Hi, next project: a self-driving cargo robot for order picking, with a flat deck for the heavy load and a picking table above it. It's for warehouse operators who run their own fleets and pay for the repairs, and whose pickers now haul everything on hand trucks. Figure on 300 a year. It's a mid-priced machine: no luxury, but it mustn't live in the workshop.

It carries 600 kg in all, up to 50 kg of it on the table. The load's centre can be 300 mm above the deck, and 100 mm off the middle at full load or 220 mm off at 300 kg. It should do 1.5 m/s empty and 1.0 m/s laden, take 5% ramps and 5 mm floor steps without stopping, and last an eight-hour shift. Aisles are tight: at most 1.2 m long and 0.8 m wide with everything that sticks out, and it has to turn round inside a 1.3 m circle. Deck no higher than 420 mm, table between 0.9 and 1.1 m with room for two 600 x 400 crates. Under 250 kg empty, so it can go on a tail lift.

Floors are dry, smooth concrete with people walking about, so work to ISO 3691-4. It must stop at a station within 10 mm. The sites' charging docks press two contacts against one end of the robot, 145 and 175 mm above the floor. The label printer (110 x 164 x 118 mm), a label roll (80 mm across, 122 wide, 25.4 core) and the hand terminal need a home within the picker's reach. A site technician should be able to swap the battery, an electronic unit or a drive wheel without taking the table off.

## Design

**1. What the loads ask for**

I allow 200 kg for the robot, so it moves 800 kg laden.
- Climbing 5% while gaining 0.3 m/s², with 2% rolling resistance: 800 × (0.49 + 0.3 + 0.2) = 790 N.
- Stopping at 1.0 m/s² down the same ramp: 800 × (1.0 + 0.49) = 1,190 N. Rolling resistance gives about 160 N of that.

Apart from that rolling resistance, all of it passes through the driven tyres. Grip is the hard part, more than power.

**2. Grip that grows with the payload**

Two driven wheels at mid-length, turned against each other, swing the robot about its own centre. Steered drive units would do it too, but add two more motors to maintain. Castors carry the four corners.

- Six wheels fixed to the frame lose: a drive wheel over a 5 mm dip hangs free.
- Drive wheels pressed down by springs alone lose too. At a friction of 0.5 the laden stop needs about 2.1 kN on the tyres, and the empty robot weighs only 1.96 kN. It would stand up on its springs.

So each side gets a rocker arm that joins drive wheel and front castor. Its pivot lies 230 mm ahead of the wheel and 152.5 mm behind the castor, so the wheel takes 152.5/382.5 = 40% of whatever the pivot carries. A small spring on the tail (290 N) adds about 340 N to each tyre for the empty robot.

The arm turns 3° each way, which is 12 mm at the wheel. At the foot of a 5% ramp the arm tilts 2.9° and the chassis 1.1°, so 1.8° is used. Polyurethane buffers end the travel.

**3. Three pivots on an uneven floor**

With the rear castors fixed to the frame, a twisted floor would unload one corner. They stand on a cross beam that swings 1.5° each way about a central pin: 460 × tan 1.5° = 12 mm of twist. The chassis then rests on three pivots. The beam shares its boss, bushes, pin and castor pads with the rockers, so a site stocks one size of pin and bush.

The price is a supporting triangle that narrows to the rear. At mid-deck it reaches about 258 × 365/595 = 158 mm to each side. With 300 kg placed 220 mm off and 150 kg of chassis, the common centre lies 147 mm off. That is on the limit: if the load also lies a little aft, or the floor slopes sideways, the chassis leans onto the swing buffers.

**4. Drive units**

A 750 W servo motor gives 2.39 N m at 3,000 rpm. Through an 18:1 planetary wheel gearbox at 90% that is 38.7 N m and 1.57 m/s on a 180 mm tyre.
- The climb needs 790 × 0.09/2 = 35.5 N m a wheel.
- The stop needs at most 54 N m, against 116 N m motor peak and 130 N m gearbox peak.

The gearbox's bearings carry the wheel (rated 400 kg), so the motor shaft sees only torque. A spring-applied brake sits in each motor. The tread is 8 mm of polyurethane moulded onto a steel hub.

**5. A frame from flat plate**

The frame is 5 mm S235: floor plate, two folded webs, two bulkheads, side frames and end sills, welded. Bolted aluminium profile needs no welding, but it has no good place for pins supported at both ends and a rocker between them.

Each rocker passes under the front bulkhead, which leaves a neck to carry the side frame, 58 mm deep above the arm and 40 mm at its narrowest. This is the most stressed spot. I estimate 210 MPa at twice the static load with the castor swung outward, against 235 MPa yield. Steps load it again and again, so its fatigue life has to be worked out before release, and it needs a strain-gauge test.

**6. A deck that opens under the table**

The deck is 10 mm aluminium in three plates under a 3 mm rubber mat. The middle plate is a hatch that ends short of both column and posts. Battery, fuses, drivers and computer come out through it with the table standing. The mat is held by a tackifier and peels back.

**7. Column, posts and table**

Four posts would be simpler but give a camera, buttons and their cables no home. One folded column, 200 mm wide, takes the front; it hides the leads and holds a camera and the start and reset buttons. Two 35 mm tubes in clamp sockets take the rear.

The top is 1,016 × 670 mm formed ABS on a square-tube frame. Over 30 °C it grows about 2.4 mm, so its rim is screwed to tabs that slide in the tube ends. Rubber runners sit where the crates stand. Printer, roll and terminal hang below the top at the column end.

**8. Seeing people and stopping**

Two 270° safety scanners at opposite corners see all round. They stand in a recessed waist under the deck's edge, where a scanner 85 mm high fits within the outline. Braking takes 0.5 m laden and 0.75 m empty, plus reaction time; the protective fields reach 1.4 m. Foam bumpers with contact strips surround the base, and a stop button faces each end. A downward camera reads floor codes at stations.

**9. Energy and cables**

A shift at a 200 W mean takes 1,600 Wh. The battery is used down to 5% and must last the shift when worn to 80%, so it needs 1,600/(48 × 0.95 × 0.8) = 44 Ah when new. With 36 Ah a worn pack would give 1,313 Wh, 18% too little. It has 45 lithium iron phosphate cells of 15 Ah, fifteen in series and three in parallel: 48 V × 45 Ah = 2,160 Wh. Of that, 2,052 Wh can be used when new and 1,642 Wh when worn. The cells are 33 mm across and 140 mm long. They lie across the 150 mm of the case in five layers of nine, about 306 × 170 mm of its 350 × 220 mm, with the protection board above them. They weigh about 12 kg of the pack's 22 kg. Two copper bars, each 25 mm high and 136 mm wide, sit at 145 and 175 mm in the rear end. They stay dead until docking is confirmed. Power runs along the left web and signals along the right, with slack at each rocker. Apart from the battery's own leads, nothing crosses over it.

**Making, at 300 a year**
- Frame and rockers: laser-cut and folded plate with sawn tube, welded and powder coated. Pin holes are reamed in line after welding.
- End covers, band ends, table top: vacuum formed with 4° draft; front and rear share tools. Injection tools this large wouldn't pay back.
- Side covers and soffit: laser-cut aluminium, the covers folded.
- Corner caps, service lid, end bumpers: small moulds.
- Hubs, pins, bosses: turned.
- Bought: motors, gearboxes, castors, battery, electronics, scanners, buffers, bushes.

**Assembly and service**
1. Weld, machine and coat the frame.
2. Build the rockers and swing beam, lift them in from below and pin them.
3. Fit switch, charging socket, 24 V converter, fuses, contactors and charging plate.
4. Build the deck ends with band, cameras and buttons; screw them down.
5. Lower drivers, tray and battery through the hatch opening, laying the harness as they go in.
6. Fit and level the scanners; then end covers, wheels, side covers, hatch and mat.
7. Fit column, posts, table and holders.

For a wheel: jack up, remove one side cover, undo eight M6 screws and draw the wheel out through the side frame.

**Check against the brief**
- Length and width: met, 1,066 mm over the stop buttons and 716 mm over the bumpers.
- Turning circle: met as drawn, 1,152 mm; to be checked again, like length and width, with the larger scanners.
- Deck and table height: met, 375 and 1,003 mm. Two crates side by side take 800 × 600 mm of the 1,016 × 670 mm top.
- Mass: 200 kg estimated; to be weighed.
- 600 kg payload, up to 100 mm off the middle: to be tested, at the bulkhead neck first.
- 50 kg on the table: to be tested.
- Printer, label roll and terminal: met, all held between 0.79 and 0.92 m up.
- Load 220 mm off at 300 kg: missed. Even on a level floor the chassis may lean onto the swing buffers; that is to be tested, and if it does, the swing beam needs springs that hold the chassis upright. With that load far forward, the weight holds the rear castors down with 9.81 × (300 × 0.01 + 150 × 0.23) = 368 N m about the rocker pivots, and the rocker springs take 2 × 290 × 0.355 = 206 N m of it. The load's centre lies 515 mm above the pivots, so the other 162 N m are used up at 162/(300 × 0.515) = 1.05 m/s², and a 5% descent alone takes 0.49. A ramped stop at 1.0 m/s² therefore lifts the rear castors there. If the stop ramp is missed, the brakes can lift them until the rockers meet their buffers. Softer motor brakes alone can't prevent that: the castors stay down up to 500 × 1.05 - 100 = 425 N of braking at the tyres, while holding 800 kg on the ramp takes 392 N, and 425 N would stop it only after 2.1 m. Brake torque, stop ramp and rocker springs have to be worked out together, so that the rear castors stay down on a descent, yet 800 kg is held on the ramp and stopped within the protective field. If that takes more than 1.4 m, the field must be lengthened.
- Speed: met, 1.57 m/s available.
- Ramps: torque met. A steady climb takes 800 × (0.49 + 0.2) × 0.09/2 = 25 N m a wheel of 38.7 N m rated, and gaining speed 35.5 N m of 116 N m peak. Grip to be tested; on a dusty floor I expect a laden downhill stop to take about 1.1 m.
- 5 mm steps: within the rocker's travel; to be tested.
- Eight hours: to be tested; on paper a new battery has 28% to spare, but one worn to 80% has under 3%. If the measured mean exceeds 205 W, the worn battery will fall short, and the pack needs more cells.
- Stopping within 10 mm: to be tested.
- Dock contacts: height met, with bars 25 mm high centred at 145 and 175 mm. Their faces lie 9.5 mm behind the bumper's; how far the docks' contacts reach has to be asked of the buyer.
- Service with the table on and the deck unloaded: met for battery, drivers, computer and wheels. To be tested for the 24 V converter, which lies under the fixed front deck and must be reached with the front cover off, and for the charging contactor, which lies partly under the rear deck. Whichever can't be reached must move under the hatch.
- ISO 3691-4: missed. These scanners reach PL b where PL d is asked, and their windows, 235 to 275 mm up, look over a 200 mm lying body. Larger scanners set lower will cost the compact corner, but they must go in: PL d, with the scan plane well below 200 mm. Down there the castors fill the corners and the side frames hide the view along the sides, so castors, frame, covers and turning circle have to be worked out again.
- The stop buttons stand 15 mm proud of the bumper, so a flat wall presses them first. That stays open: they must be recessed, or the bumper brought out past them.
- Cost: not costed; parts and making have to be priced at 300 a year.
- Little time in the workshop: not shown. The life of tyres, castors, gearboxes and pivot bushes has to be worked out for the sites' daily mileage.

**Open points**

Not yet drawn in the model that follows:
- Scanners, brakes with their stop ramp and rocker springs, and stop buttons that lie behind the bumper's face: no release without them.

design.py (build123d, millimetres) builds the pieces and their assembly, and ends with product, the parts list, where each made piece names the folder of its shop programs. Its other words: bodies: what moves as one, the first standing still; joins: how the copies of a body hold; joints: a tree, each at 0 in the pose drawn; flexible: thin and springy; stops: copies that meet at the end of a range; couples: gears, screws, belts and cables; rolls: how it runs on the floor; springs: their two ends; cables: drawn only; order: each copy with the way it comes from, and how far; show: about six seconds of the product at work; along: threaded on before the wire is fixed; prop: only held or worked on; carries: the load of its use; yearly: how many are made in a year; spec: the ratings, loads, sizes and flows of such a product; drives: what moves each axis; tools: tool points with their payload; unit: two parts of one bought reducer or screw. Part 1 of 4:

FILE: design.py
"""Autonomous mobile cargo robot for 600 kg, with a picking table. The column end is the front (-x), left is -y."""
import math

from build123d import *


SIDES = (-1, 1)
UP, DOWN, FORE, AFT, LEFT, RIGHT = (0, 0, 1), (0, 0, -1), (-1, 0, 0), (1, 0, 0), (0, -1, 0), (0, 1, 0)
ON = (Align.CENTER, Align.CENTER, Align.MIN)
UNDER = (Align.CENTER, Align.CENTER, Align.MAX)
CLEAR = {3: 3.4, 4: 4.5, 5: 5.5, 6: 6.6, 8: 9, 10: 11}  # ISO 273, medium
PITCH = {3: 0.5, 4: 0.7, 5: 0.8, 6: 1, 8: 1.25, 10: 1.5}
SINK = 2.24  # ISO 10642 head over thread
LEAD_IN = 1

# Skin: hull, waist and band share the corner centres
LENGTH, WIDTH, CORNER = 1000, 680, 120
SEAM_X, SEAM_GAP = 355, 1
COVER, COVER_BEND = 2.5, 4
DRAFT = 4  # on the walls of formed covers
RIB_DRAFT = 0.6  # on moulded ribs and posts
SKIRT_Z, SHOULDER_Z, WAIST_Z, SOFFIT_Z = 34, 208, 228, 290
WAIST_IN, WAIST_GAP = 75, 4  # the gap lets the covers slide off under the soffit's screws
BAND_LOW, BAND_HIGH, BAND_TOP = 300, 364, 371
BAND_FOOT_IN, BAND_TOP_IN = 12, 6
RECESS_TOP, RECESS_HALF, RECESS_FLARE, RECESS_DEPTH, RECESS_DRAFT = 328, 53, 32, 10, 30
EYE_Z, EYE_L, EYE_H = 312, 78, 11
PANEL_Y, PANEL_Z = 146, 334  # stop button on one side; sonar or brake release on the other
SONAR_D, SONAR_SCREW_Y, SONAR_SCREW_DROP = 14, 20, 5
BUMPER_H, BUMPER_OUT, BUMPER_ROUND = 26, 18, 11
STRIP_H, STRIP_T, STRIP_PLUG = 12, 10, (8, 20)  # contact strip in the bumper, and its M8 plug
END_SCREW_X, END_SCREW_Y, END_SCREW_Z = 370, 208, 67
SIDE_SCREWS_XZ = [(s * x, z) for x, z in ((338, 190), (200, 66)) for s in SIDES]
LEAD_HOLE, END_LEAD_Y, SIDE_LEAD_X, LEAD_BUSH_Z = 10, 120, 230, 51  # ways for the strips' plugs

CORNER_X = LENGTH / 2 - CORNER
SLOPE = math.tan(math.radians(DRAFT))
CORNER_Y = WIDTH / 2 - CORNER * math.hypot(1, SLOPE) - (CORNER_X - SEAM_X) * SLOPE
BUMPER_Z = SKIRT_Z + BUMPER_H / 2
HULL_LINE = [(CORNER, SKIRT_Z), (CORNER, SHOULDER_Z), (CORNER - WAIST_IN, WAIST_Z), (CORNER - WAIST_IN, SOFFIT_Z - WAIST_GAP)]
BAND_LINE = [(CORNER - 2 * BAND_FOOT_IN, 2 * SOFFIT_Z - BAND_LOW), (CORNER, BAND_LOW), (CORNER, BAND_HIGH), (CORNER - 2 * BAND_TOP_IN, 2 * BAND_TOP - BAND_HIGH)]

# Frame
PLATE, FLOOR_Z, FRAME_TOP = 5, 30, 362
FLOOR_TOP = FLOOR_Z + PLATE
WEB_Y, WEB_X, FLANGE_Y, WEB_NOSE_Z = 215, 412, 257, 182
BULKHEAD_WINDOW, BULKHEAD_POST = (80, 110), 70
BULKHEAD_X, BULKHEAD_Z, NOTCH_Y, NOTCH_TOP = 275, 240, 70, 322
NECK_KNEE, NECK_Y, NECK_R = (259, 222), 249, 10  # the bulkhead's neck over the rocker carries the side frame, and fills the waist
SIDE_Y, SIDE_TOP, SILL_TOP = WIDTH / 2 - COVER - PLATE, 202, 78
WELL_FRONT, WELL_REAR, MOTOR_WELL, MOTOR_WELL_Y, ARCH_Z, NOTCH_Z = -272, 152, 54, 68, 158, 182
BRIDGE_W, BRIDGE_X, BRIDGE_Z = 80, 125, 168
TUBE, TUBE_WALL, END_BEAM_X = 30, 2, 397
CHEEK_FOOT, CHEEK_WAIST, CHEEK_TOP, CHEEK_PANEL = 60, 140, 240, (-100, 288)  # half widths; top; edge and top of the service panel
LEDGE, LEDGE_T, WHEEL_ROOM = 25, 4, 6
GUARD_X, GUARD_R, GUARD_T, GUARD_Z, GUARD_GAP, GUARD_TURN = 380, 95, 3, 16, 40, 11

# Running gear
WHEEL_D, WHEEL_W, TRACK, TREAD, TREAD_R = 180, 45, 600, 8, 4
AXLE_Z, HUB_D = WHEEL_D / 2, WHEEL_D - 2 * TREAD
HUB_GROOVE, HUB_GROOVE_PITCH = (4, 1.5), 24  # they key the tread
RATIO, MOTOR_NM, MOTOR_RPM, EFFICIENCY = 18, 2.39, 3000, 0.9
ARM_Y, ARM_T, ARM_R, ARM_TOP, ARM_CROWN, ARM_LOW = 240, 15, 72, 152, 188, 24
ARM_SLOT, EYE_R, TAIL_X = 6, 33, 148  # room on each side of the arm, its eye and its tail
ARM_SADDLE = NOTCH_Z - 7  # the arm's crown dips under the bulkhead's neck, with room to rock
FIXTURE_HOLES = [(-110, -20), (-110, 30), (90, -15)]  # from the axle; they hold the arm for boring
PIVOT_X, PIVOT_Z, ROCK = -230, 160, 3  # so far forward and so high that a ramped stop can't pitch the chassis about it, unless 300 kg stand far forward
SPRING_WIRE, SPRING_D, SPRING_COILS, SPRING_FREE, SPRING_L = 4.5, 42, 6, 90, 68  # 290 N on the rocker's tail add 340 N to each tyre's load
SPRING_WASHER, SPRING_PEG, PEG_R = (30, SPRING_D, 2.5), 22, 3  # the peg guides the spring and meets the buffer inside it
SWING_Z, SWING, SWING_TOP, SWING_LOW, SWING_NOSE = 150, 1.5, 185, 105, 208  # the rear castors' beam takes up 12 of twist in the floor
PIN_D, PIN_PLAY, PIN_OUT, PIN_LEAD, KEEPER_BITE = 25, 0.03, 14, 4, 4  # f7 in a 25 x 28 bush
KEEPER_L, KEEPER_H, KEEPER_PITCH, KEEPER_SLOT, SLOT_R = 68, 26, 44, PLATE + 1, 0.5
BOSS_D, BOSS_NECK, BOSS_HOLE, BOSS_PLAY = 46, 40, 40.4, 0.25
BUSH_OD, BUSH_L, BUSH_FLANGE, BUSH_WALL = 28, 11.5, 35, 1.5
SHIM_T, SHIMS_A_SIDE = 1, 2  # DIN 988; one to three a side take up 2 either way in the welded fork
BUFFER_D, BUFFER_H, BUFFER_STUD, NOSE_BUFFER_Y, SWING_BUFFER_XY = 30, 20, (8, 10), 194, (340, 199)
SPIGOT_D, SPIGOT_L, CARRIER_D, CARRIER_T, CARRIER_PCD = 100, 17, 136, 12, 120  # wheel gearbox
STUB_D, DRUM_D, DRUM_BORE, DRUM_FLANGE, DRUM_L, HUB_PCD, HUB_SINK, HUB_SINK_D = 70, 110, 90, 144, 70, 130, 8.5, 11
CARRIER_BOLTS, HUB_BOLTS = 6, 8
SUN_D, SUN_HUB, SUN_Z = 16, (32, 36), 6 - SPIGOT_L
MOTOR_SQ, MOTOR_PCD, MOTOR_SPIGOT, MOTOR_SHAFT, MOTOR_FLANGE = 80, 90, 70, 19, 8  # 80 mm servo flange
MOTOR_L, BRAKE_L, ENCODER_L, MOTOR_PLUG = 105, 35, 25, 10
CASTOR_Y, CASTOR_D, CASTOR_H, TRAIL = 230, 125, 155, 25
CASTOR_PLATE, CASTOR_HOLES, CASTOR_W, PAD_T = (115, 100, 8), (85, 76), 62, 12
PAD_HALF, PAD_TAIL = (62, 56), 25  # the pad's tail is slotted round the arm
ARM_OUT = ARM_Y + ARM_T
HUB_Z = TRACK / 2 - WHEEL_W / 2 - ARM_OUT
BOSS_IN = SHIMS_A_SIDE * SHIM_T + BOSS_PLAY + BUSH_WALL
BOSS_Y = WEB_Y + PLATE + BOSS_IN
BOSS_L, BOSS_SHOULDER = SIDE_Y - BOSS_IN - BOSS_Y, ARM_OUT - BOSS_Y
PIN_L = SIDE_Y + PLATE - 0.5 - WEB_Y + PIN_OUT
KEEPER_OUT = PIN_D / 2 - KEEPER_BITE + KEEPER_H / 2
CHEEK_X = BULKHEAD_X + PLATE + BOSS_L + 2 * BOSS_IN  # the swing beam has the rockers' boss, pin and pads
SWING_X = CHEEK_X - BOSS_IN - BOSS_SHOULDER + ARM_T / 2
CASTOR_X = SWING_X + ARM_Y + ARM_T / 2 - CASTOR_Y
PAD_TOP, ROCK_RISE = CASTOR_H + PAD_T, math.tan(math.radians(ROCK))
NOSE_STOP_Z = PAD_TOP + BUFFER_H + (PIVOT_X + CASTOR_X + BUFFER_D / 2) * ROCK_RISE
TAIL_TOP = BRIDGE_Z - BUFFER_H - (BRIDGE_X + SPRING_PEG / 2 - PEG_R - PIVOT_X) * ROCK_RISE
SPRING_Z = BRIDGE_Z - SPRING_L
SHELF_X, SHELF_TOP = (BULKHEAD_X + PLATE, CHEEK_X), PAD_TOP + BUFFER_H + (SWING_BUFFER_XY[1] + BUFFER_D / 2) * math.tan(math.radians(SWING)) + PLATE

# Deck
DECK_T, DECK_IN, MAT_T, MAT_IN, SOFFIT_T, SOFFIT_IN = 10, 10.5, 3, 8, 2, 17
DECK_TOP = FRAME_TOP + DECK_T
HATCH_X, TONGUE_Y, TONGUE_R = BULKHEAD_X + PLATE / 2, 140, 10  # the hatch's tongue opens the power shelf; under the mat
HAND_SLOT, HAND_SLOT_X, HAND_SLOT_R = (110, 35), 215, 3
EYE_BOLT, EYE_BOLTS_XY, MAT_SLIT = 10, (340, 275), 1  # threads for lifting eyes, and the slit that frees the mat from the posts
DECK_SCREWS_XY = [(x, s * 242) for xs in ((-375, -305, 305, 375), (-240, 0, 240)) for x in xs for s in SIDES]  # end plates, then hatch
BLOCK_L, BLOCK_DEPTH, BLOCK_SCREW_IN, BLOCK_WALL = 40, 40, 28, 6  # blocks that carry the band
BLOCK_END_X, BLOCK_END_YS, BLOCK_MIDDLE_X = 330, (-198, 106, 198), 110  # the stop button has a block on each side
DEPTH_CAMERA = (25, 90, 25)
CAMERA_X = LENGTH / 2 - RECESS_DEPTH - COVER - 0.5 - DEPTH_CAMERA[0]
CAMERA_SCREW_Y, CAMERA_FOOT, THIN = 22.5, 26, 2
COLLAR_D, COLLAR_LIP, COLLAR_BORE, COLLAR_H, COLLAR_FOOT, COLLAR_FLOOR = 50, 43, 37, 16, 4, 2
BUTTON_D, BUTTON_HOLE, PLUNGER, STOP_HEAD_TOP = 22, 22.3, (19, 6), 31
LIDAR_R, LIDAR_Z, LIDAR_BASE, LIDAR_HOLES = 77, 202, (56, 60, 33), (36, 40)
LIDAR_HOOD, LIDAR_H, LIDAR_PLUG = 48, 85, 10
LIDAR_SHELF, LIDAR_TAB_X, LIDAR_ARM_X, LIDAR_ARM_Y, LIDAR_ARM_Z = 4, 356, 285, 255, (208, 264)
PITCH_SCREWS_XZ, ROLL_SCREWS_YZ, LEVEL_SLOT = [(340, 236), (295, 236)], [(244, 224), (244, 254)], 8  # a pivot and a slot each: 1.5 degrees either way
CUTOUT_PLAY, CUTOUT_R, CUTOUT_X, CUTOUT_Y = 2, 7.5, 375, (280, 323)
CAP_Y, CAP_TIP, CAP_ROOF_X, CAP_RIB_Z = 232, 426, 400, 270  # the cap behind the lidar
CAP_FOOT_X, CAP_FOOT_T, CAP_SCREWS_XZ = 324, 3, [(331, 278), (346, 278)]

# Electrics
BATTERY, BATTERY_PLAY, BATTERY_PAD, STOP_L = (150, 350, 220), 1.5, 5, 120
BATTERY_X = BULKHEAD_X - BATTERY_PLAY - BATTERY[0] / 2
BATTERY_Z = FLOOR_TOP + BATTERY_PAD
BATTERY_TOP = BATTERY_Z + BATTERY[2]
BATTERY_PLUGS = [(50, -88), (50, 88), (-50, -88)]  # plus, minus, CAN
CLAMP_W, CLAMP_L, CLAMP_H, CLAMP_T, CLAMP_SCREW_Y, CLAMP_SCREW_Z = 120, 110, 55, 4, 40, 308
CLAMP_PAD, PAD_SQUEEZE = (80, 100, 10), 3
CLAMP_Z = BATTERY_TOP + CLAMP_PAD[2] - PAD_SQUEEZE
TRAY_X, TRAY_Y, TRAY_Z = (-165, 110), 209, 190
TRAY_TOP = TRAY_Z + THIN
TRAY_SCREWS_XY = [(x, s * 200) for s in SIDES for x in (TRAY_X[0] + 15, TRAY_X[1] - 15)]
GROMMET_HOLE, GROMMET_BORE, GROMMET_FLANGE, GROMMET_LIP, GROMMET_TIGHT = 24, 19, 30, 2, 0.6
CLINCH_HOLE, CLINCH_D, CLINCH_H, CLINCH_SHANK = 5.4, 7.9, 2, 0.9  # M4
P_CLIP_D = 25  # diameter of the cable, pipe or hose that it holds
P_CLIP_W = 12  # width of the steel band
P_CLIP_T = 0.8  # thickness of the band
P_CLIP_LINER = 1.5  # thickness of the rubber under the band
P_CLIP_BEND = 1.5  # inner radius of the upper leg's bend
P_CLIP_HOLE = 5.3  # screw hole
P_CLIP_HX = 17.0  # from the bundle's axis to the screw
P_CLIP_END = 23.0  # from the bundle's axis to the legs' end
P_CLIP_RUN = 9.05  # straight rubber on the lower leg
P_CLIP_ARC = 303  # how far the rubber goes round the loop
P_CLIP_WIDE = 14.4  # width over the rubber
CLIP_R, CLIP_LEGS, CLIP_WASHER = P_CLIP_D / 2 + P_CLIP_LINER + P_CLIP_T, 2 * P_CLIP_T + 0.2, (10, 1)
SIGNAL_Z, SIGNAL_CLIP_XS, POWER_Z, POWER_CLIP_XS = 285, (-305, -245, 245, 305), 168, (-100, 90)
SIDE_LEAD_Z, OVER_SHELF_Z, RISER_X = 272, 300, 407
BRAKE_PLUG_Y = ARM_OUT - SPIGOT_L - MOTOR_L - BRAKE_L / 2
EAR, EAR_T, PLUG, PLUG_H = 12, 3, 13, 6
DRIVER, DRIVERS_XY, DRIVER_PLUGS = (100, 145, 30), [(-215, s * 97) for s in SIDES], [(x, y) for x in (-25, 25) for y in range(-50, 51, 25)]
RESISTOR, RESISTORS_XY, RESISTOR_PLUGS = (40, 120, 20), [(-130, s * 97) for s in SIDES], [(0, 0)]
CONVERTER, CONVERTER_XY, CONVERTER_PLUGS = (75, 110, 35), (-325, 0), [(0, -35), (0, -15), (0, 35)]
COMPUTER, COMPUTER_XY, COMPUTER_PLUGS = (110, 150, 55), (-85, -100), [(x, y) for x in (-40, 40) for y in range(-60, 61, 24)]
SAFETY, SAFETY_XY, SAFETY_PLUGS = (90, 135, 55), (-90, 100), [(x, y) for x in range(-33, 34, 22) for y in range(-54, 55, 18)]
NETWORK, NETWORK_XY, NETWORK_PLUGS = (60, 90, 30), (68, -135), [(x, y) for x in (-15, 15) for y in (-25, 0, 25)]
BACKUP, BACKUP_XY, BACKUP_PLUGS = (80, 66, 50), (68, -29), [(-25, 20), (0, 20), (25, 20)]  # out, in, start
SHELF_ROWS = (303, 353)
HOLDER, FUSE_XY, BUS_XY, HOLDER_PLUGS = (40, 84, 30), (SHELF_ROWS[0], -86), (SHELF_ROWS[0], 86), [(x, y) for x in (-9, 9) for y in (-28, 0, 28)]
PRECHARGE, PRECHARGE_XY, PRECHARGE_PLUGS = (40, 36, 40), (SHELF_ROWS[0], 0), [(-9, -9), (9, -9), (0, 9)]
FUSES, FUSES_XY, FUSES_PLUGS = (50, 140, 30), (SHELF_ROWS[1], 30), [(x, y) for x in (15, -15) for y in range(-56, 57, 28)]  # five in, five out
CONTACTOR, CONTACTORS_XY, CONTACTOR_PLUGS = (56, 56, 64), [(SHELF_ROWS[1], y) for y in (-94, 154)], [(0, -15), (0, 15), (17, 0), (-17, 0)]  # drive, charge
SPEAKER, SPEAKER_HOLES, SPEAKER_XY = 66, 53, (-450, 0)
HAT_W, HAT_X, HAT_FOOT, HAT_TOP, FLOOR_EYE = 60, 45, 75, 115, 56
HAT_SCREWS_XY = [(s * 63, y) for s in SIDES for y in (-18, 18)]
FLOOR_CAMERA, FLOOR_CAMERA_HOLES = (50, 50, 30), 36
BOARD, BOARD_XY, BOARD_HOLES, STANDOFF, STANDOFF_D = (80, 150, 1.6), (66, 95), (70, 140), 8, 4.2
BOARD_PLUGS = {"in": (-28, -52), "computer": (-28, -26), "safety": (-28, 0), "left driver": (-28, 22), "right driver": (-28, 38),
               "network": (28, -52), "battery": (28, -26), "dock": (28, 30), "start": (28, 52)}
CHARGE_Z, CHARGE_PLATE, CHARGE_HOLES, BAR, BAR_Z, BAR_SCREW_Y = 160, (180, 68, 6), 160, (136, 25, 5), 15, 58
WINDOW_PLAY, WINDOW_R, SLEEVE_D, WASHER = 2, 7.5, 10, (15, 1)
LUG, BIG_LUG = (5.3, 9.5, 1.7, 18, 5.5, 8), (8.4, 13, 2, 23.5, 7.5, 11)  # hole, palm, its thickness, reach, tube, its length
SERVICE_Z, SWITCH_Y, INLET_Y = 258, -189, -149  # main switch and charging socket stand in the swing cheek, behind a lid in the rear waist
LID_Y, LID_Z, LID_NOTCH, LID_POST, LID_POSTS_YZ, MAGNET = (-216, -104), 234, 24, (5.5, 9.5), [(-208, 279), (-112, 279), (-167, 241)], (6, 3)
SWITCH_D, SWITCH_BODY, SWITCH_STUD, SWITCH_STUD_PITCH, BARREL_L, BUTTON_DEEP = 30, (48, 36), (8, 14), 28, 14, 36
INLET_BODY, KNOB_STEM, KNOB_CAM, KNOB_GRIP = (28, 25), (12, 20), (20, 6), 15
AERIAL, AERIAL_Z = (100, 20, 3), 262

# Column, posts and table
COLUMN_FRONT, COLUMN_BACK, COLUMN_W, COLUMN_R, COLUMN_T = -494, -445, 200, 30, 3
COLUMN_SCREW_X, COLUMN_SCREW_ZS, BACK_FLANGE, BACK_PLAY = -457, range(388, 920, 177), 19, 0.5
END_PLATE_T, END_PLATE_X, HEAD_Z = 8, -424, 943
COLUMN_BOLTS_XY = [(x, s * 76) for x in (-476, -434) for s in SIDES]
COLUMN_WAY_XY, DECK_WAY, PRINTER_WAY_Y = (-466, 48), 26, 26
SLOT_W, LENS_Z, LENS_D, START_Z = 32, 863, 14, 803
RESET_YZ = (55, 900)  # in the column's back
BEZEL_W, BEZEL_T, BEZEL_SCREW_Y = 50, 8, 19
POST_X, POST_Y, POST_D, POST_WALL = 447, 79, 35, 2
SOCKET_D, SOCKET_H, SOCKET_FLOOR, SOCKET_SCREW_X, SOCKET_BORE = 46, 53, 10, 8.5, POST_D + 0.3  # bore and post ends are masked from the coat
LUG_W, LUG_OUT, LUG_SCREW_Y, LUG_SCREW_ZS, SPOT_FACE, SLIT, SLIT_Y = 20, 35, 27, (28, 44), 10, 3, 16
CROSS_SLIT_Z, POST_PLAY = SOCKET_FLOOR + 2, 2  # the cross slit frees the jaws from the floor; room above the post
TABLE_L, TABLE_W, TABLE_R, TABLE_TOP, TABLE_H, TABLE_WALL, TABLE_EDGE = 1016, 670, 112, 1000, 38, 4, 11
RUNNER_T, RUNNER_R = 3, 3  # rubber runners and pads keep crates from sliding
LONG_RUNNER, LONG_RUNNER_Y, SHORT_RUNNER, SHORT_RUNNER_XY = (728, 12), 112, (222, 12), (185, 295)
FRONT_PAD, FRONT_PAD_XY, REAR_PAD, REAR_PAD_XY = (60, 74), (-437, 175), (54, 46), (432, 75)
RAIL_Y, STUB_X, RIM_SCREW_Z, END_TAB_PITCH, SIDE_TAB_PITCH = 171, 190, 970, 59, 96
TAB_T, TAB_H, TAB_EDGE, BEAM_W, BEAM_T = 6, 17, 9, 64, 6
TAB_TONGUE, TAB_FLOAT = (24, 46), 8  # each tab slides in its tube's end, so that the top finds its own size
RIM_Z = TABLE_TOP - TABLE_H
RAIL_Z = TABLE_TOP - TABLE_WALL - TUBE
SPACER_T, POST_L = RAIL_Z - HEAD_Z - END_PLATE_T, RAIL_Z - DECK_TOP - 2 * SOCKET_FLOOR - POST_PLAY
COLUMN_BEAM_X = (COLUMN_BOLTS_XY[0][0] + COLUMN_BOLTS_XY[-1][0]) / 2
POCKET_X, POCKET_Y, POCKET_Z, POCKET_H, POCKET_LIP, POCKET_R, POCKET_T = (-490, -430), (105, 295), 802, 120, 51, 45, 2.5
TAP_PAD, TAP_PAD_PITCH = (60, 22, 6), 26  # holds the threads that a tube's wall can't
HANGER_Y, HANGER, HANGER_Z, POCKET_PAD_Z = 256, (20, 40), 854, 890
HANGER_X = POCKET_X[1] + TAP_PAD[2] + HANGER[0] / 2
POCKET_ARM_L = HANGER_Y + HANGER[1] / 2 + 6 - RAIL_Y - TUBE / 2
TERMINAL = (26, 162, 84)
CRADLE_L, CRADLE_Y, CRADLE_Z, CRADLE_H, CRADLE_ARM_Y, CRADLE_SCREW_YS = 120, (-306, -133), 794, 29, -14, (-80, -26)
CRADLE_ARM_L = 30
PRINTER, PRINTER_SPLIT, PRINTER_HOLES, PRINTER_LEAD_Z = (110, 164, 118), 80, 110, 808
ROLL_X, ROLL_Z, ROLL_D, ROLL_L, SPINDLE_D, SPINDLE_L = -252, 874, 80, 122, 25, 133
ROLL_KNOB, END_THREAD, END_THREAD_L, END_HOLE_L = (40, 5, 12), 5, 14, 18
ROLL_ARM_W, ROLL_ARM_T, GUIDE_Z, GUIDE_D, GUIDE_L = 40, 5, 922, 12, 50
ROLL_ARM_Y = -RAIL_Y + TUBE / 2 + TAP_PAD[2]
PRINTER_XY = (COLUMN_BACK + CRADLE_L / 2, sum(CRADLE_Y) / 2 + 2)


# ---------------------------------------------------------------- sketches and places

def rounded(corners):
    """A face through corners (x, y) or (x, y, radius)."""
    points, ends = [Vector(*c[:2]) for c in corners], []
    for k, corner in enumerate(corners):
        here = points[k]
        a, b = (points[k - 1] - here).normalized(), (points[(k + 1) % len(points)] - here).normalized()
        half, r = math.radians(a.get_angle(b)) / 2, corner[2] if len(corner) > 2 else 0
        ends.append((here + a * (r / math.tan(half)), here + (a + b).normalized() * (r / math.sin(half) - r), here + b * (r / math.tan(half))) if r else (here,))
    arcs = [Edge.make_three_point_arc(*e) for e in ends if len(e) == 3]
    lines = [Edge.make_line(e[-1], f[0]) for e, f in zip(ends, ends[1:] + ends[:1])]
    face = Face(Wire(arcs + lines))
    return face if face.normal_at().Z > 0 else -face


def faces_of_strip(line, t, r):
    """Both faces of a sheet that lies left of the line, as corners with their bend radii."""
    points = [Vector(*p) for p in line]
    ways = [(b - a).normalized() for a, b in zip(points, points[1:])]
    left = [Vector(-w.Y, w.X) for w in ways]
    other = [p + (a + b) * (t / (1 + a.dot(b))) for p, a, b in zip(points, left[:1] + left, left + left[-1:])]
    turns = [a.cross(b).Z > 0 for a, b in zip(ways, ways[1:])]
    radii = ([0, *(r + t * k for k in turns), 0], [0, *(r + t * (not k) for k in turns), 0])
    return [[(p.X, p.Y, radius) for p, radius in zip(side, rs)] for side, rs in zip((points, other), radii)]


def strip(line, t, r):
    """The section of a bent sheet."""
    near, far = faces_of_strip(line, t, r)
    return rounded(near + far[::-1])


def end_line(inset):
    """The plan of the rear end, from seam to seam."""
    r = CORNER - inset
    y = CORNER_Y + r * (math.hypot(1, SLOPE) - SLOPE)
    return [(SEAM_X, inset - WIDTH / 2), (LENGTH / 2 - inset, -y, r), (LENGTH / 2 - inset, y, r), (SEAM_X, WIDTH / 2 - inset)]


def plan(inset):
    return rounded(end_line(inset) + [(-c[0], -c[1], *c[2:]) for c in end_line(inset)])


def round_the_end(section, start=SEAM_X):
    """A section (radius from the corner centre, z) run round the rear end."""
    with BuildPart() as run:
        extrude(Plane((CORNER_X, -CORNER_Y, 0), AFT, LEFT) * section, 2 * CORNER_Y, dir=RIGHT)
        for s in SIDES:
            out = Vector(SLOPE, s, 0).normalized()
            side = Plane((CORNER_X, s * CORNER_Y, 0), out, out.cross(Vector(UP))) * section
            extrude(side, CORNER_X - start + 10, dir=(-1, s * SLOPE, 0))
            revolve(side, Axis((CORNER_X, s * CORNER_Y, 0), (0, 0, -s)), 90 - DRAFT)
        split(bisect_by=Plane.YZ.offset(start))
    return run.part


def along_the_side(section):
    """The same section, placed to start a straight length on the right side."""
    return Plane((SEAM_GAP - SEAM_X, WIDTH / 2 - CORNER, 0), RIGHT, AFT) * section


def at(x, y, z, axis=UP):
    return Location(Plane((x, y, z), z_dir=axis))


def grid(x, y, size):
    return [(x + a * size[0] / 2, y + b * size[1] / 2) for a in SIDES for b in SIDES]


def circle(d, count, first=0):
    return [(d / 2 * math.cos(math.radians(first + 360 * k / count)), d / 2 * math.sin(math.radians(first + 360 * k / count))) for k in range(count)]


def ears(xy, size):
    """The four screws of a boxed unit."""
    return grid(*xy, (size[0] - 16, size[1] + EAR))


def on_table(x, y):
    """A place on the table's top, left and right."""
    return [Pos(x, s * y, TABLE_TOP) for s in SIDES]


def rim(x, y, way):
    """The table's rim at screw height: x along it, z out of it."""
    inset = (RIM_SCREW_Z - RIM_Z) * SLOPE
    return Location(Plane((x - way[0] * inset, y - way[1] * inset, RIM_SCREW_Z), (-way[1], way[0], 0), (way[0], way[1], SLOPE)))


ENDS = [Rot(0, 0, 180), Rot(0, 0, 0)]  # front, rear
AXLES = [Location(Plane((0, s * ARM_OUT, AXLE_Z), (-s, 0, 0), (0, s, 0))) for s in SIDES]
PIVOTS = [Location(Plane((PIVOT_X, s * BOSS_Y, PIVOT_Z), UP, (0, s, 0))) * Rot(0, 0, 90 - 90 * s) for s in SIDES]  # y points aft
PIVOTS += [Location(Plane((CHEEK_X - BOSS_IN, 0, SWING_Z), LEFT, FORE))]  # the swing beam's; y points up
CASTORS = [Pos(e * CASTOR_X, s * CASTOR_Y, CASTOR_H) for e in SIDES for s in SIDES]
CASTOR_PLATES = [castor * Rot(0, 0, turn) for castor, turn in zip(CASTORS, (0, 0, 90, -90))]
SPRINGS = [Pos(BRIDGE_X, s * (ARM_Y + ARM_T / 2), SPRING_Z) for s in SIDES]
GUARDS = [Pos(e * GUARD_X, s * CASTOR_Y, GUARD_Z) * Rot(0, 0, s * GUARD_TURN if e < 0 else -s * 90) for e in SIDES for s in SIDES]
LIDAR = Pos(CORNER_X, CORNER_Y, LIDAR_Z) * Rot(0, 0, 45) * Pos(LIDAR_R, 0, 0)
BLOCKS = [end * p for end in ENDS for p in [Pos(LENGTH / 2, y, 0) for y in BLOCK_END_YS]]
BLOCKS += [Pos(e * x, s * WIDTH / 2, 0) * Rot(0, 0, s * 90) for x in (BLOCK_END_X, BLOCK_MIDDLE_X) for s in SIDES for e in SIDES]
STOP = at(LENGTH / 2, PANEL_Y, PANEL_Z, AFT)
SONAR = Location(Plane((LENGTH / 2 - COVER, -PANEL_Y, PANEL_Z), RIGHT, AFT))
SIDE_SONAR = Location(Plane((0, WIDTH / 2 - COVER, PANEL_Z), FORE, RIGHT))
SONARS = [ENDS[0] * SONAR, SIDE_SONAR]
CHARGER = Location(Plane((LENGTH / 2 - COVER, 0, CHARGE_Z), RIGHT, AFT))
RELEASE = at(LENGTH / 2, -PANEL_Y, PANEL_Z, AFT)
MAIN_SWITCH, INLET = (Location(Plane((CHEEK_X, y, SERVICE_Z), UP, FORE)) for y in (SWITCH_Y, INLET_Y))
LID = Location(Plane((LENGTH / 2 - WAIST_IN, 0, 0), RIGHT, AFT))
CAP_SEAM = Plane((SEAM_X, WIDTH / 2 - WAIST_IN, 0), z_dir=(1, -math.tan(math.radians(RIB_DRAFT)), 0))
MAGNETS = [at(CHEEK_X + PLATE, y, z, AFT) for y, z in LID_POSTS_YZ]
SWITCH_STUDS = [Pos(0, s * SWITCH_STUD_PITCH / 2, SWITCH_BODY[1]) for s in SIDES]
SWITCH_LUGS = [MAIN_SWITCH * stud for stud in SWITCH_STUDS]
SWITCH_NUTS = [lug * Pos(0, 0, BIG_LUG[2]) for lug in SWITCH_LUGS]
START, RESET = at(COLUMN_FRONT, 0, START_Z, FORE), at(COLUMN_BACK, *RESET_YZ, AFT)
PRINTER_WAY = at(COLUMN_BACK, PRINTER_WAY_Y, PRINTER_LEAD_Z, AFT)
BEZEL = Location(Plane((COLUMN_FRONT + COLUMN_T, 0, LENS_Z), RIGHT, AFT))
SOCKETS = [Location(Plane((POST_X, s * POST_Y, z), (-s * way[2], 0, 0), way)) for z, way in ((DECK_TOP, UP), (RAIL_Z, DOWN)) for s in SIDES]
END_TABS = [rim(e * TABLE_L / 2, s * RAIL_Y, (e, 0)) for e in SIDES for s in SIDES]
SIDE_TABS = [rim(e * STUB_X, s * TABLE_W / 2, (0, s)) for e in SIDES for s in SIDES]
RAIL_END, STUB_END = (size / 2 - TABLE_WALL - TAB_T - TAB_FLOAT for size in (TABLE_L, TABLE_W))
SPINDLE, GUIDE = (at(ROLL_X, ROLL_ARM_Y, z, LEFT) for z in (ROLL_Z, GUIDE_Z))
TAP_PADS = [Location(Plane((ROLL_X, ROLL_ARM_Y, RAIL_Z + TUBE / 2), AFT, RIGHT)), Location(Plane((POCKET_X[1], HANGER_Y, POCKET_PAD_Z), UP, FORE))]
BATTERY_STOPS = [Pos(BATTERY_X, 0, FLOOR_TOP) * Rot(0, 0, turn) * Pos(0, size / 2 + BATTERY_PLAY, 0) for turn, size in ((90, BATTERY[0]), (0, BATTERY[1]), (180, BATTERY[1]))]
CLIPS = [Location(Plane((x, s * WEB_Y, z), DOWN, (0, -s, 0))) for s, z, xs in ((-1, POWER_Z, POWER_CLIP_XS), (1, SIGNAL_Z, SIGNAL_CLIP_XS)) for x in xs]
GROMMETS = [("End sill-1", at(PLATE + COVER - LENGTH / 2, -END_LEAD_Y, LEAD_BUSH_Z, AFT)), ("End sill-2", at(LENGTH / 2 - COVER - PLATE, END_LEAD_Y, LEAD_BUSH_Z, FORE)),
          ("Side frame-1", at(SIDE_LEAD_X, -SIDE_Y, LEAD_BUSH_Z, RIGHT)), ("Side frame-2", at(SIDE_LEAD_X, SIDE_Y, LEAD_BUSH_Z, LEFT)),
          ("Left web-1", at(0, -WEB_Y, SIDE_LEAD_Z, RIGHT)), ("Right web-1", at(0, WEB_Y, SIDE_LEAD_Z, LEFT))]
FRAME_GROMMETS, TRAY_GROMMETS = [place for plate, place in GROMMETS], [Pos(0, s * BRAKE_PLUG_Y, TRAY_TOP) for s in (-1, 0, 1)]
GROMMETS += [("Electrical tray-1", place) for place in TRAY_GROMMETS] + [("Column back-1", PRINTER_WAY)]

END_SCREWS = [at(LENGTH / 2, s * END_SCREW_Y, END_SCREW_Z, AFT) for s in SIDES] + [at(END_SCREW_X, s * (WIDTH / 2 - (END_SCREW_X - SEAM_X) * SLOPE), END_SCREW_Z, (SLOPE, s, 0)) for s in SIDES]
SIDE_SCREWS = [at(x, s * WIDTH / 2, z, (0, s, 0)) for s in SIDES for x, z in SIDE_SCREWS_XZ]
GEARBOX_SCREWS = [axle * at(x, y, -ARM_T, DOWN) for axle in AXLES for x, y in circle(CARRIER_PCD, CARRIER_BOLTS)]
MOTOR_SCREWS = [axle * at(x, y, -SPIGOT_L - MOTOR_FLANGE, DOWN) for axle in AXLES for x, y in circle(MOTOR_PCD, 4, 45)]
HUB_SCREWS = [axle * at(x, y, HUB_Z + WHEEL_W - HUB_SINK) for axle in AXLES for x, y in circle(HUB_PCD, HUB_BOLTS)]
CASTOR_SCREWS = [castor * at(x, y, -CASTOR_PLATE[2], DOWN) for castor in CASTOR_PLATES for x, y in grid(0, 0, CASTOR_HOLES)]
KEEPER_SCREWS = [pivot * at(e * KEEPER_PITCH / 2, KEEPER_OUT, WEB_Y - PLATE - BOSS_Y, DOWN) for pivot in PIVOTS for e in SIDES]
BUSHES = [pivot * end for pivot in PIVOTS for end in (Rot(180, 0, 0), Pos(0, 0, BOSS_L))]
SHIMS = [pivot * Pos(0, 0, z) for pivot in PIVOTS for k in range(SHIMS_A_SIDE) for z in (k * SHIM_T - BOSS_IN, BOSS_L + BOSS_IN - (k + 1) * SHIM_T)]
BUFFERS = [p for s in SIDES for p in (at(-CASTOR_X, s * NOSE_BUFFER_Y, PAD_TOP, DOWN), Pos(BRIDGE_X, s * (ARM_Y + ARM_T / 2), BRIDGE_Z))]  # nose, tail
BUFFERS += [Pos(SWING_BUFFER_XY[0], s * SWING_BUFFER_XY[1], SHELF_TOP - PLATE) for s in SIDES]
END_BEAMS = [Pos(e * END_BEAM_X, 0, FRAME_TOP - TUBE / 2) for e in SIDES] + [Pos(-CASTOR_X, 0, NOSE_STOP_Z + TUBE / 2)]
END_UNITS_XY = ears(CONVERTER_XY, CONVERTER) + grid(*SPEAKER_XY, (SPEAKER_HOLES, SPEAKER_HOLES))
MIDDLE_UNITS_XY = [p for places, size in ((DRIVERS_XY, DRIVER), (RESISTORS_XY, RESISTOR)) for xy in places for p in ears(xy, size)]
SHELF_UNITS_XY = [p for xy, size in [(FUSE_XY, HOLDER), (BUS_XY, HOLDER), (PRECHARGE_XY, PRECHARGE), (FUSES_XY, FUSES), *((xy, CONTACTOR) for xy in CONTACTORS_XY)] for p in ears(xy, size)]
TRAY_UNITS_XY = ears(COMPUTER_XY, COMPUTER) + ears(SAFETY_XY, SAFETY) + ears(NETWORK_XY, NETWORK) + ears(BACKUP_XY, BACKUP)
UNIT_BAYS = {"end": (END_UNITS_XY, FLOOR_TOP), "shelf": (SHELF_UNITS_XY, SHELF_TOP), "middle": (MIDDLE_UNITS_XY, FLOOR_TOP), "tray": (TRAY_UNITS_XY, TRAY_TOP)}
UNIT_SCREWS = [(bay, at(x, y, z + EAR_T)) for bay, (places, z) in UNIT_BAYS.items() for x, y in places]
HAT_SCREWS = [at(x, y, HAT_TOP) for x, y in grid(0, 0, (FLOOR_CAMERA_HOLES,) * 2)] + [at(x, y, FLOOR_TOP + THIN) for x, y in HAT_SCREWS_XY]
CLAMP_SCREWS = [at(BULKHEAD_X - CLAMP_T, s * CLAMP_SCREW_Y, CLAMP_SCREW_Z, FORE) for s in SIDES]
CLIP_WASHERS = [clip * Pos(P_CLIP_HX, 0, CLIP_LEGS) for clip in CLIPS]
CLIP_SCREWS = [washer * Pos(0, 0, CLIP_WASHER[1]) for washer in CLIP_WASHERS]
TRAY_SCREWS = [at(x, y, TRAY_TOP) for x, y in TRAY_SCREWS_XY]
STANDOFFS = [Pos(x, y, TRAY_Z) for x, y in grid(*BOARD_XY, BOARD_HOLES)]
BOARD_SCREWS = [p * Pos(0, 0, STANDOFF + BOARD[2]) for p in STANDOFFS]
LIDAR_SCREWS = [end * LIDAR * at(x, y, -LIDAR_SHELF, DOWN) for end in ENDS for x, y in grid(0, 0, LIDAR_HOLES)]
PITCH_SCREWS = [end * at(x, WEB_Y + 2 * PLATE, z, RIGHT) for end in ENDS for x, z in PITCH_SCREWS_XZ]
ROLL_SCREWS = [end * at(LIDAR_TAB_X, y, z, FORE) for end in ENDS for y, z in ROLL_SCREWS_YZ]
CAP_SCREWS = [end * at(x, WEB_Y + PLATE + CAP_FOOT_T, z, RIGHT) for end in ENDS for x, z in CAP_SCREWS_XZ]
BARS = [CHARGER * Pos(0, s * BAR_Z, CHARGE_PLATE[2]) for s in SIDES]
BAR_SCREWS = [bar * Pos(s * BAR_SCREW_Y, 0, BAR[2]) for bar in BARS for s in SIDES]
STUDS = [bar * Location(Plane((s * BAR_SCREW_Y, 0, -CHARGE_PLATE[2]), (-s, 0, 0), DOWN)) for s in SIDES for bar in BARS]
LUGS = [stud * Pos(0, 0, WASHER[1]) for stud in STUDS[:2]]
BAR_NUTS = [lug * Pos(0, 0, LUG[2]) for lug in LUGS] + [stud * Pos(0, 0, WASHER[1]) for stud in STUDS[2:]]
CHARGER_SCREWS = [CHARGER * Pos(s * CHARGE_HOLES / 2, 0, CHARGE_PLATE[2]) for s in SIDES]
DECK_SCREWS = [at(x, y, DECK_TOP) for x, y in DECK_SCREWS_XY]
BLOCK_SCREWS = [block * at(-BLOCK_SCREW_IN, 0, DECK_TOP) for block in BLOCKS]
SOFFIT_SCREWS = [block * at(-BLOCK_SCREW_IN, 0, SOFFIT_Z, DOWN) for block in BLOCKS]
CAMERA_SCREWS = [end * at(CAMERA_X - THIN, s * CAMERA_SCREW_Y, EYE_Z, FORE) for end in ENDS for s in SIDES]
CAMERA_FOOT_SCREWS = [end * at(CAMERA_X - CAMERA_FOOT + 9, s * CAMERA_SCREW_Y, FRAME_TOP - THIN, DOWN) for end in ENDS for s in SIDES]
SONAR_HOLES = [Pos(s * SONAR_SCREW_Y, -SONAR_SCREW_DROP, COVER) for s in SIDES]
SONAR_SCREWS = [sonar * hole for sonar in SONARS for hole in SONAR_HOLES]
EYE_BOLTS = [at(e * EYE_BOLTS_XY[0], s * EYE_BOLTS_XY[1], DECK_TOP) for e in SIDES for s in SIDES]
FOOT_SCREWS = [at(x, y, DECK_TOP + END_PLATE_T) for x, y in COLUMN_BOLTS_XY]
HEAD_SCREWS = [at(x, y, RAIL_Z + BEAM_T) for x, y in COLUMN_BOLTS_XY]
COLUMN_SCREWS = [at(COLUMN_SCREW_X, s * COLUMN_W / 2, z, (0, s, 0)) for s in SIDES for z in COLUMN_SCREW_ZS]
BEZEL_SCREWS = [BEZEL * Pos(s * BEZEL_SCREW_Y, 0, BEZEL_T + EAR_T) for s in SIDES]
SOCKET_SCREWS = [socket * Pos(s * SOCKET_SCREW_X, 0, SOCKET_FLOOR) for socket in SOCKETS for s in SIDES]
LUG_SCREWS = [socket * at(LUG_W / 2, LUG_SCREW_Y, z, AFT) for socket in SOCKETS for z in LUG_SCREW_ZS]
RIM_SCREWS = [tab * Pos(s * pitch / 2, 0, 0) for tabs, pitch in ((END_TABS, END_TAB_PITCH), (SIDE_TABS, SIDE_TAB_PITCH)) for tab in tabs for s in SIDES]
ROLL_ARM_SCREWS, POCKET_SCREWS = ([pad * Pos(s * TAP_PAD_PITCH / 2, 0, t) for s in SIDES] for pad, t in zip(TAP_PADS, (ROLL_ARM_T, POCKET_T)))
CRADLE_SCREWS = [at(COLUMN_BACK + COLUMN_T, y, CRADLE_Z + CRADLE_H - 10, AFT) for y in CRADLE_SCREW_YS]
PRINTER_SCREWS = [at(PRINTER_XY[0], PRINTER_XY[1] + s * PRINTER_HOLES / 2, CRADLE_Z, DOWN) for s in SIDES]
SPINDLE_SCREWS = [at(ROLL_X, ROLL_ARM_Y + ROLL_ARM_T, z, RIGHT) for z in (ROLL_Z, GUIDE_Z)]
TRAY_NUTS = [at(x, y, TRAY_Z, DOWN) for x, y in TRAY_UNITS_XY]
COLUMN_NUTS = [screw * at(0, 0, -2 * COLUMN_T - play, DOWN) for screws, play in ((COLUMN_SCREWS, BACK_PLAY), (CRADLE_SCREWS, 0)) for screw in screws]


# ---------------------------------------------------------------- frame: S235, MAG welded

def make_floor_plate():
    slot = (ARM_Y - ARM_SLOT, ARM_OUT + ARM_SLOT)
    with BuildPart() as floor:
        with BuildSketch():
            add(plan(COVER + PLATE))
            with GridLocations(2 * GUARD_X, 2 * CASTOR_Y, 2, 2):
                Circle(GUARD_R, mode=Mode.SUBTRACT)
            for s in SIDES:  # the rocker comes in from below, with its wheel and motor
                well = [(-GUARD_X, slot[0]), (WELL_FRONT, slot[0], 3), (WELL_FRONT, WEB_Y + PLATE, 5), (-MOTOR_WELL, WEB_Y + PLATE), (-MOTOR_WELL, MOTOR_WELL_Y, 10), (MOTOR_WELL, MOTOR_WELL_Y, 10),
                        (MOTOR_WELL, WEB_Y + PLATE), (WELL_REAR, WEB_Y + PLATE, 10), (WELL_REAR, WIDTH), (WELL_FRONT, WIDTH), (WELL_FRONT, slot[1], 3), (-GUARD_X, slot[1])]
                add(rounded([(c[0], s * c[1], *c[2:]) for c in well]), mode=Mode.SUBTRACT)
            with Locations((SWING_X, 0)):  # and so does the swing beam, with its boss
                Rectangle(ARM_T + 2 * ARM_SLOT, 2 * CASTOR_Y, mode=Mode.SUBTRACT)
            with Locations((sum(SHELF_X) / 2, 0)):
                RectangleRounded(SHELF_X[1] - SHELF_X[0], BOSS_D + 2 * ARM_SLOT, 5, mode=Mode.SUBTRACT)
            Circle(FLOOR_EYE / 2, mode=Mode.SUBTRACT)
            with Locations(SPEAKER_XY), Locations((0, 0), *circle(38, 6)):
                Circle(6, mode=Mode.SUBTRACT)
        extrude(amount=PLATE)
        with Locations(*END_UNITS_XY, *MIDDLE_UNITS_XY, *HAT_SCREWS_XY):
            Hole(4 / 2)
    return floor.part


def make_bulkhead():
    half = [(ARM_Y - ARM_SLOT, FLOOR_TOP), (ARM_Y - ARM_SLOT, NOTCH_Z, NECK_R), (ARM_OUT + ARM_SLOT, NOTCH_Z, NECK_R), (ARM_OUT + ARM_SLOT, FLOOR_TOP),
            (SIDE_Y, FLOOR_TOP), (SIDE_Y, SIDE_TOP), (*NECK_KNEE, 15), (NECK_Y, BULKHEAD_Z, 5),
            (NOTCH_Y, BULKHEAD_Z, 20), (NOTCH_Y, NOTCH_TOP, 20), (WEB_Y, NOTCH_TOP), (WEB_Y, FRAME_TOP)]  # the notches are ways for the harness and its plugs
    with BuildPart() as bulkhead:
        with BuildSketch(Plane.YZ):
            add(rounded(half + [(-c[0], *c[1:]) for c in half[::-1]]))
            with Locations((0, 130)), GridLocations(BULKHEAD_POST + BULKHEAD_WINDOW[0], 0, 2, 1):  # out of line with the castors' spray
                RectangleRounded(*BULKHEAD_WINDOW, 25, mode=Mode.SUBTRACT)
        extrude(amount=PLATE / 2, both=True)
        with Locations(at(0, 0, SWING_Z, FORE)):
            Hole(PIN_D / 2)
        with Locations(*[at(0, s * CLAMP_SCREW_Y, CLAMP_SCREW_Z, FORE) for s in SIDES]):
            Hole(5 / 2)
    return bulkhead.part


def web(side):
    slot = (BULKHEAD_X - 0.1, BULKHEAD_X + PLATE + 0.1)
    with BuildPart() as plate:
        extrude(Plane.YZ * strip([(FLANGE_Y, FRAME_TOP), (WEB_Y, FRAME_TOP), (WEB_Y, FLOOR_TOP)], PLATE, PLATE), WEB_X, both=True)
        with BuildSketch(Plane.XZ):
            for e in SIDES:  # over the castor, and the slot for the bulkhead
                add(rounded([(e * x, h) for x, h in ((slot[0], 0), (slot[0], BULKHEAD_Z), (slot[1], BULKHEAD_Z), (slot[1], WEB_NOSE_Z), (LENGTH, WEB_NOSE_Z), (LENGTH, 0))]))
            RectangleRounded(2 * MOTOR_WELL, 2 * ARCH_Z, 15)
            with Locations((0, 272)), GridLocations(250, 0, 2, 1):
                RectangleRounded(190, 76, 25)
        extrude(amount=-WIDTH, mode=Mode.SUBTRACT)
        with BuildSketch():  # the flange's corners clear the waist
            for e in SIDES:
                add(rounded([(e * WEB_X, FLANGE_Y - 24), (e * WEB_X, FLANGE_Y), (e * (WEB_X - 24), FLANGE_Y)]))
        extrude(amount=FRAME_TOP, mode=Mode.SUBTRACT)
        with Locations(at(PIVOT_X, WEB_Y, PIVOT_Z, LEFT)):
            Hole(PIN_D / 2, 2 * PLATE)
        with Locations(*[at(side * x, WEB_Y, z, LEFT) for x, z in CAP_SCREWS_XZ]):
            Hole(4 / 2, 2 * PLATE)
        with Locations(*KEEPER_SCREWS[2:4], *[at(side * x, WEB_Y, z, LEFT) for x, z in PITCH_SCREWS_XZ]):
            Hole(5 / 2, 3 * PLATE)
        with Locations(*[at(x, y, FRAME_TOP) for x, y in DECK_SCREWS_XY if y > 0]):
            Hole(5 / 2, 2 * PLATE)
        if side < 0:
            mirror(about=Plane.XZ, mode=Mode.REPLACE)
        with Locations(*[p for p in CLIP_SCREWS if p.position.Y * side > 0]):
            Hole(5 / 2, 2 * PLATE)
        with Locations(*[p for p in FRAME_GROMMETS if abs(p.position.Y - side * WEB_Y) < 1]):
            Hole(GROMMET_HOLE / 2, 2 * PLATE)
    return plate.part


def make_left_web():
    return web(-1)


def make_right_web():
    return web(1)


def make_side_frame():
    with BuildPart() as frame:
        with BuildSketch(Plane.XZ):
            with Locations((0, (FLOOR_Z + SIDE_TOP) / 2)):
                Rectangle(2 * (SEAM_X - PLATE * SLOPE), SIDE_TOP - FLOOR_Z)
            SlotCenterToCenter(2 * AXLE_Z, WHEEL_D + 2 * WHEEL_ROOM, rotation=90, mode=Mode.SUBTRACT)  # the wheel comes off through here
            with Locations((212, 130)):
                RectangleRounded(96, 88, 25, mode=Mode.SUBTRACT)
        extrude(amount=PLATE / 2, both=True)
        with Locations(at(PIVOT_X, 0, PIVOT_Z, LEFT)):
            Hole(PIN_D / 2)
        with Locations(*[at(x, 0, z, LEFT) for x, z in SIDE_SCREWS_XZ]):
            Hole(4 / 2)
        with Locations(at(SIDE_LEAD_X, 0, LEAD_BUSH_Z, LEFT)):
            Hole(GROMMET_HOLE / 2)
    return frame.part

def make_end_sill():
    with BuildPart() as sill:
        extrude(Plane.XY.offset(FLOOR_Z) * strip([c[:2] for c in end_line(COVER)], PLATE, CORNER - COVER - PLATE), SILL_TOP - FLOOR_Z)
        with Locations(*END_SCREWS):
            Hole(4 / 2, 12)
        with Locations(FRAME_GROMMETS[1]):
            Hole(GROMMET_HOLE / 2, 2 * PLATE)
    return sill.part


def make_swing_cheek():
    """It holds the far end of the swing beam's pin, the main switch and the charging socket."""
    low = [(CHEEK_FOOT, FLOOR_TOP), (CHEEK_WAIST, WEB_NOSE_Z, 10), (WEB_Y, WEB_NOSE_Z)]
    high = [(WEB_Y, CHEEK_TOP), (CHEEK_PANEL[0], CHEEK_TOP, 10), (*CHEEK_PANEL, 5), (-WEB_Y, CHEEK_PANEL[1])]
    with BuildPart() as cheek:
        with BuildSketch(Plane.YZ.offset(CHEEK_X)):
            add(rounded(low + high + [(-c[0], *c[1:]) for c in low[::-1]]))
        extrude(amount=PLATE)
        for places, d in (([PIVOTS[2]], PIN_D), (KEEPER_SCREWS[4:], 5), ([MAIN_SWITCH], SWITCH_D + 0.5), ([INLET], BUTTON_D + 0.5)):
            with Locations(*places):
                Hole(d / 2, 3 * PLATE)
    return cheek.part


def make_pivot_bridge():
    half, high = BRIDGE_W / 2, SIDE_TOP - BRIDGE_Z
    with BuildPart() as bridge:
        extrude(Plane.XZ * strip([(-half, high), (-half, 0), (half, 0), (half, high)], PLATE, PLATE), SIDE_Y - WEB_Y - PLATE, dir=RIGHT)
        with Locations((0, ARM_Y + ARM_T / 2 - WEB_Y - PLATE)):
            Hole(BUFFER_STUD[0] / 2)
    return bridge.part


def make_power_shelf():
    """It keeps the battery's terminals above the castors, and within reach of the hatch."""
    with BuildPart() as shelf:
        with BuildSketch():
            with Locations((sum(SHELF_X) / 2, 0)):
                Rectangle(SHELF_X[1] - SHELF_X[0], 2 * WEB_Y)
        extrude(amount=-PLATE)
        with Locations(*SHELF_UNITS_XY):
            Hole(4 / 2)
        with Locations(*[(SWING_BUFFER_XY[0], s * SWING_BUFFER_XY[1]) for s in SIDES]):
            Hole(BUFFER_STUD[0] / 2)
    return shelf.part


def tube_section(w=TUBE, h=TUBE):
    with BuildSketch() as section:
        RectangleRounded(w, h, 1.5 * TUBE_WALL)
        RectangleRounded(w - 2 * TUBE_WALL, h - 2 * TUBE_WALL, 0.5 * TUBE_WALL, mode=Mode.SUBTRACT)
    return section.sketch


def make_end_beam():
    with BuildPart() as beam:
        extrude(Plane.XZ * tube_section(), WEB_Y, both=True)
    return beam.part


def angle_section():
    return rounded([(0, 0), (LEDGE, 0), (LEDGE, LEDGE_T), (LEDGE_T, LEDGE_T), (LEDGE_T, LEDGE), (0, LEDGE)])


def make_battery_stop():
    with BuildPart() as stop:
        extrude(Plane.YZ * angle_section(), STOP_L / 2, both=True)
    return stop.part


def make_tray_ledge():
    with BuildPart() as ledge:
        extrude(Plane.YZ * angle_section(), (TRAY_X[1] - TRAY_X[0]) / 2, both=True)
        with Locations(*[(x - sum(TRAY_X) / 2, WEB_Y - y) for x, y in TRAY_SCREWS_XY if y > 0]):
            Hole(4 / 2)
    return ledge.part


def make_castor_guard():
    with BuildPart() as guard:
        with BuildSketch(Plane.XZ.rotated((0, 0, GUARD_GAP / 2))):
            with Locations((GUARD_R, 0)):
                Rectangle(GUARD_T, FLOOR_Z - GUARD_Z, align=Align.MIN)
        revolve(axis=Axis.Z, revolution_arc=360 - GUARD_GAP)
    return guard.part


def make_charger_bracket():
    half, low, high = CHARGE_PLATE[0] / 2 + 5, SILL_TOP - CHARGE_Z, CHARGE_PLATE[1] / 2 + 4
    with BuildPart() as bracket:
        with BuildSketch():
            add(rounded([(-half, low), (half, low), (half, high, 8), (-half, high, 8)]))
            RectangleRounded(2 * BAR_SCREW_Y + 26, 2 * BAR_Z + 26, 8, mode=Mode.SUBTRACT)
        extrude(amount=-PLATE)
        with GridLocations(CHARGE_HOLES, 0, 2, 1):
            Hole(5 / 2)
    return bracket.part


# ---------------------------------------------------------------- rockers and wheels

def make_rocker_arm():
    """About the wheel's axle."""
    nose, step, top, eye = -CASTOR_X - CASTOR_PLATE[0] / 2, PAD_HALF[0] + 2 - CASTOR_X, AXLE_Z + ARM_R, PIVOT_Z + EYE_R
    seat, fore, aft = SPRING_Z - SPRING_WASHER[2], BRIDGE_X - SPRING_PEG / 2, BRIDGE_X + SPRING_PEG / 2
    tail = [(TAIL_X, 80, 10), (TAIL_X, seat, 1.5), (aft, seat, 1.5), (aft, TAIL_TOP, PEG_R), (fore, TAIL_TOP, PEG_R), (fore, seat, 1.5), (BRIDGE_X - 29, seat, 10)]
    saddle = [(ARM_SLOT - BULKHEAD_X, ARM_SADDLE, 15), (-BULKHEAD_X - PLATE - ARM_SLOT, ARM_SADDLE, 15)]
    outline = [(50, ARM_LOW, 60), *tail, (45, top, 50), (-45, top, 60), (-80, ARM_TOP, 60),
               (PIVOT_X + 60, ARM_TOP, 40), (PIVOT_X + 22, eye, 30), (PIVOT_X - 12, eye, 25), *saddle, (-308, ARM_CROWN, 25), (-350, ARM_CROWN, 60),
               (nose, PAD_TOP + 9, 4), (nose, PAD_TOP), (step, PAD_TOP, 1.5), (step, 140, 12), (-275, 88, 50), (-50, ARM_LOW, 60)]
    with BuildPart() as arm:
        with BuildSketch():
            add(rounded([(c[0], c[1] - AXLE_Z, *c[2:]) for c in outline]))
        extrude(amount=ARM_T / 2, both=True)
        Hole(SPIGOT_D / 2)  # H7
        with Locations(*circle(CARRIER_PCD, CARRIER_BOLTS)):
            Hole(CLEAR[8] / 2)
        with Locations((PIVOT_X, PIVOT_Z - AXLE_Z)):
            Hole(BOSS_HOLE / 2)
        with Locations(*FIXTURE_HOLES):
            Hole(CLEAR[6] / 2)
    return arm.part


def make_rocker_spring():
    """As fitted"""
    with BuildPart() as spring:
        Cylinder(SPRING_D / 2, SPRING_L, align=ON)
        Hole(SPRING_D / 2 - SPRING_WIRE)
    return spring.part


def make_swing_beam():
    """About its pin"""
    step = CASTOR_Y - PAD_HALF[0] - 2
    half = [(50, SWING_LOW, 100), (step, 140, 12), (step, PAD_TOP, 1.5), (SWING_NOSE, PAD_TOP), (SWING_NOSE, PAD_TOP + 9, 4), (step, SWING_TOP, 60)]
    with BuildPart() as beam:
        with BuildSketch():
            add(rounded([(s * c[0], c[1] - SWING_Z, *c[2:]) for s in SIDES for c in half[::s]]))
        extrude(amount=ARM_T / 2, both=True)
        Hole(BOSS_HOLE / 2)
    return beam.part


def make_pivot_boss():
    with BuildPart() as boss:
        Cylinder(BOSS_NECK / 2, BOSS_SHOULDER, align=ON)
        with Locations((0, 0, BOSS_SHOULDER)):
            Cylinder(BOSS_D / 2, BOSS_L - BOSS_SHOULDER, align=ON)
        Hole(BUSH_OD / 2)  # H7
        chamfer(boss.edges().group_by(Axis.Z)[0] + boss.edges().group_by(Axis.Z)[-1], LEAD_IN)
    return boss.part


def make_castor_pad():
    (long, wide), tail = PAD_HALF, PAD_HALF[0] + PAD_TAIL
    near, far = ARM_Y - CASTOR_Y - 0.2, ARM_OUT - CASTOR_Y + 0.2
    with BuildPart() as pad:
        with BuildSketch():
            add(rounded([(-long, -wide, 12), (long, -wide, 12), (tail, near - 14, 6), (tail, near), (long, near, 1), (long, far, 1), (tail, far), (tail, far + 14, 6), (long, wide, 12), (-long, wide, 12)]))
        extrude(amount=PAD_T / 2, both=True)
        with GridLocations(*CASTOR_HOLES, 2, 2):
            Hole(10 / 2)
        with Locations((0, NOSE_BUFFER_Y - CASTOR_Y)):
            Hole(BUFFER_STUD[0] / 2)
    return pad.part
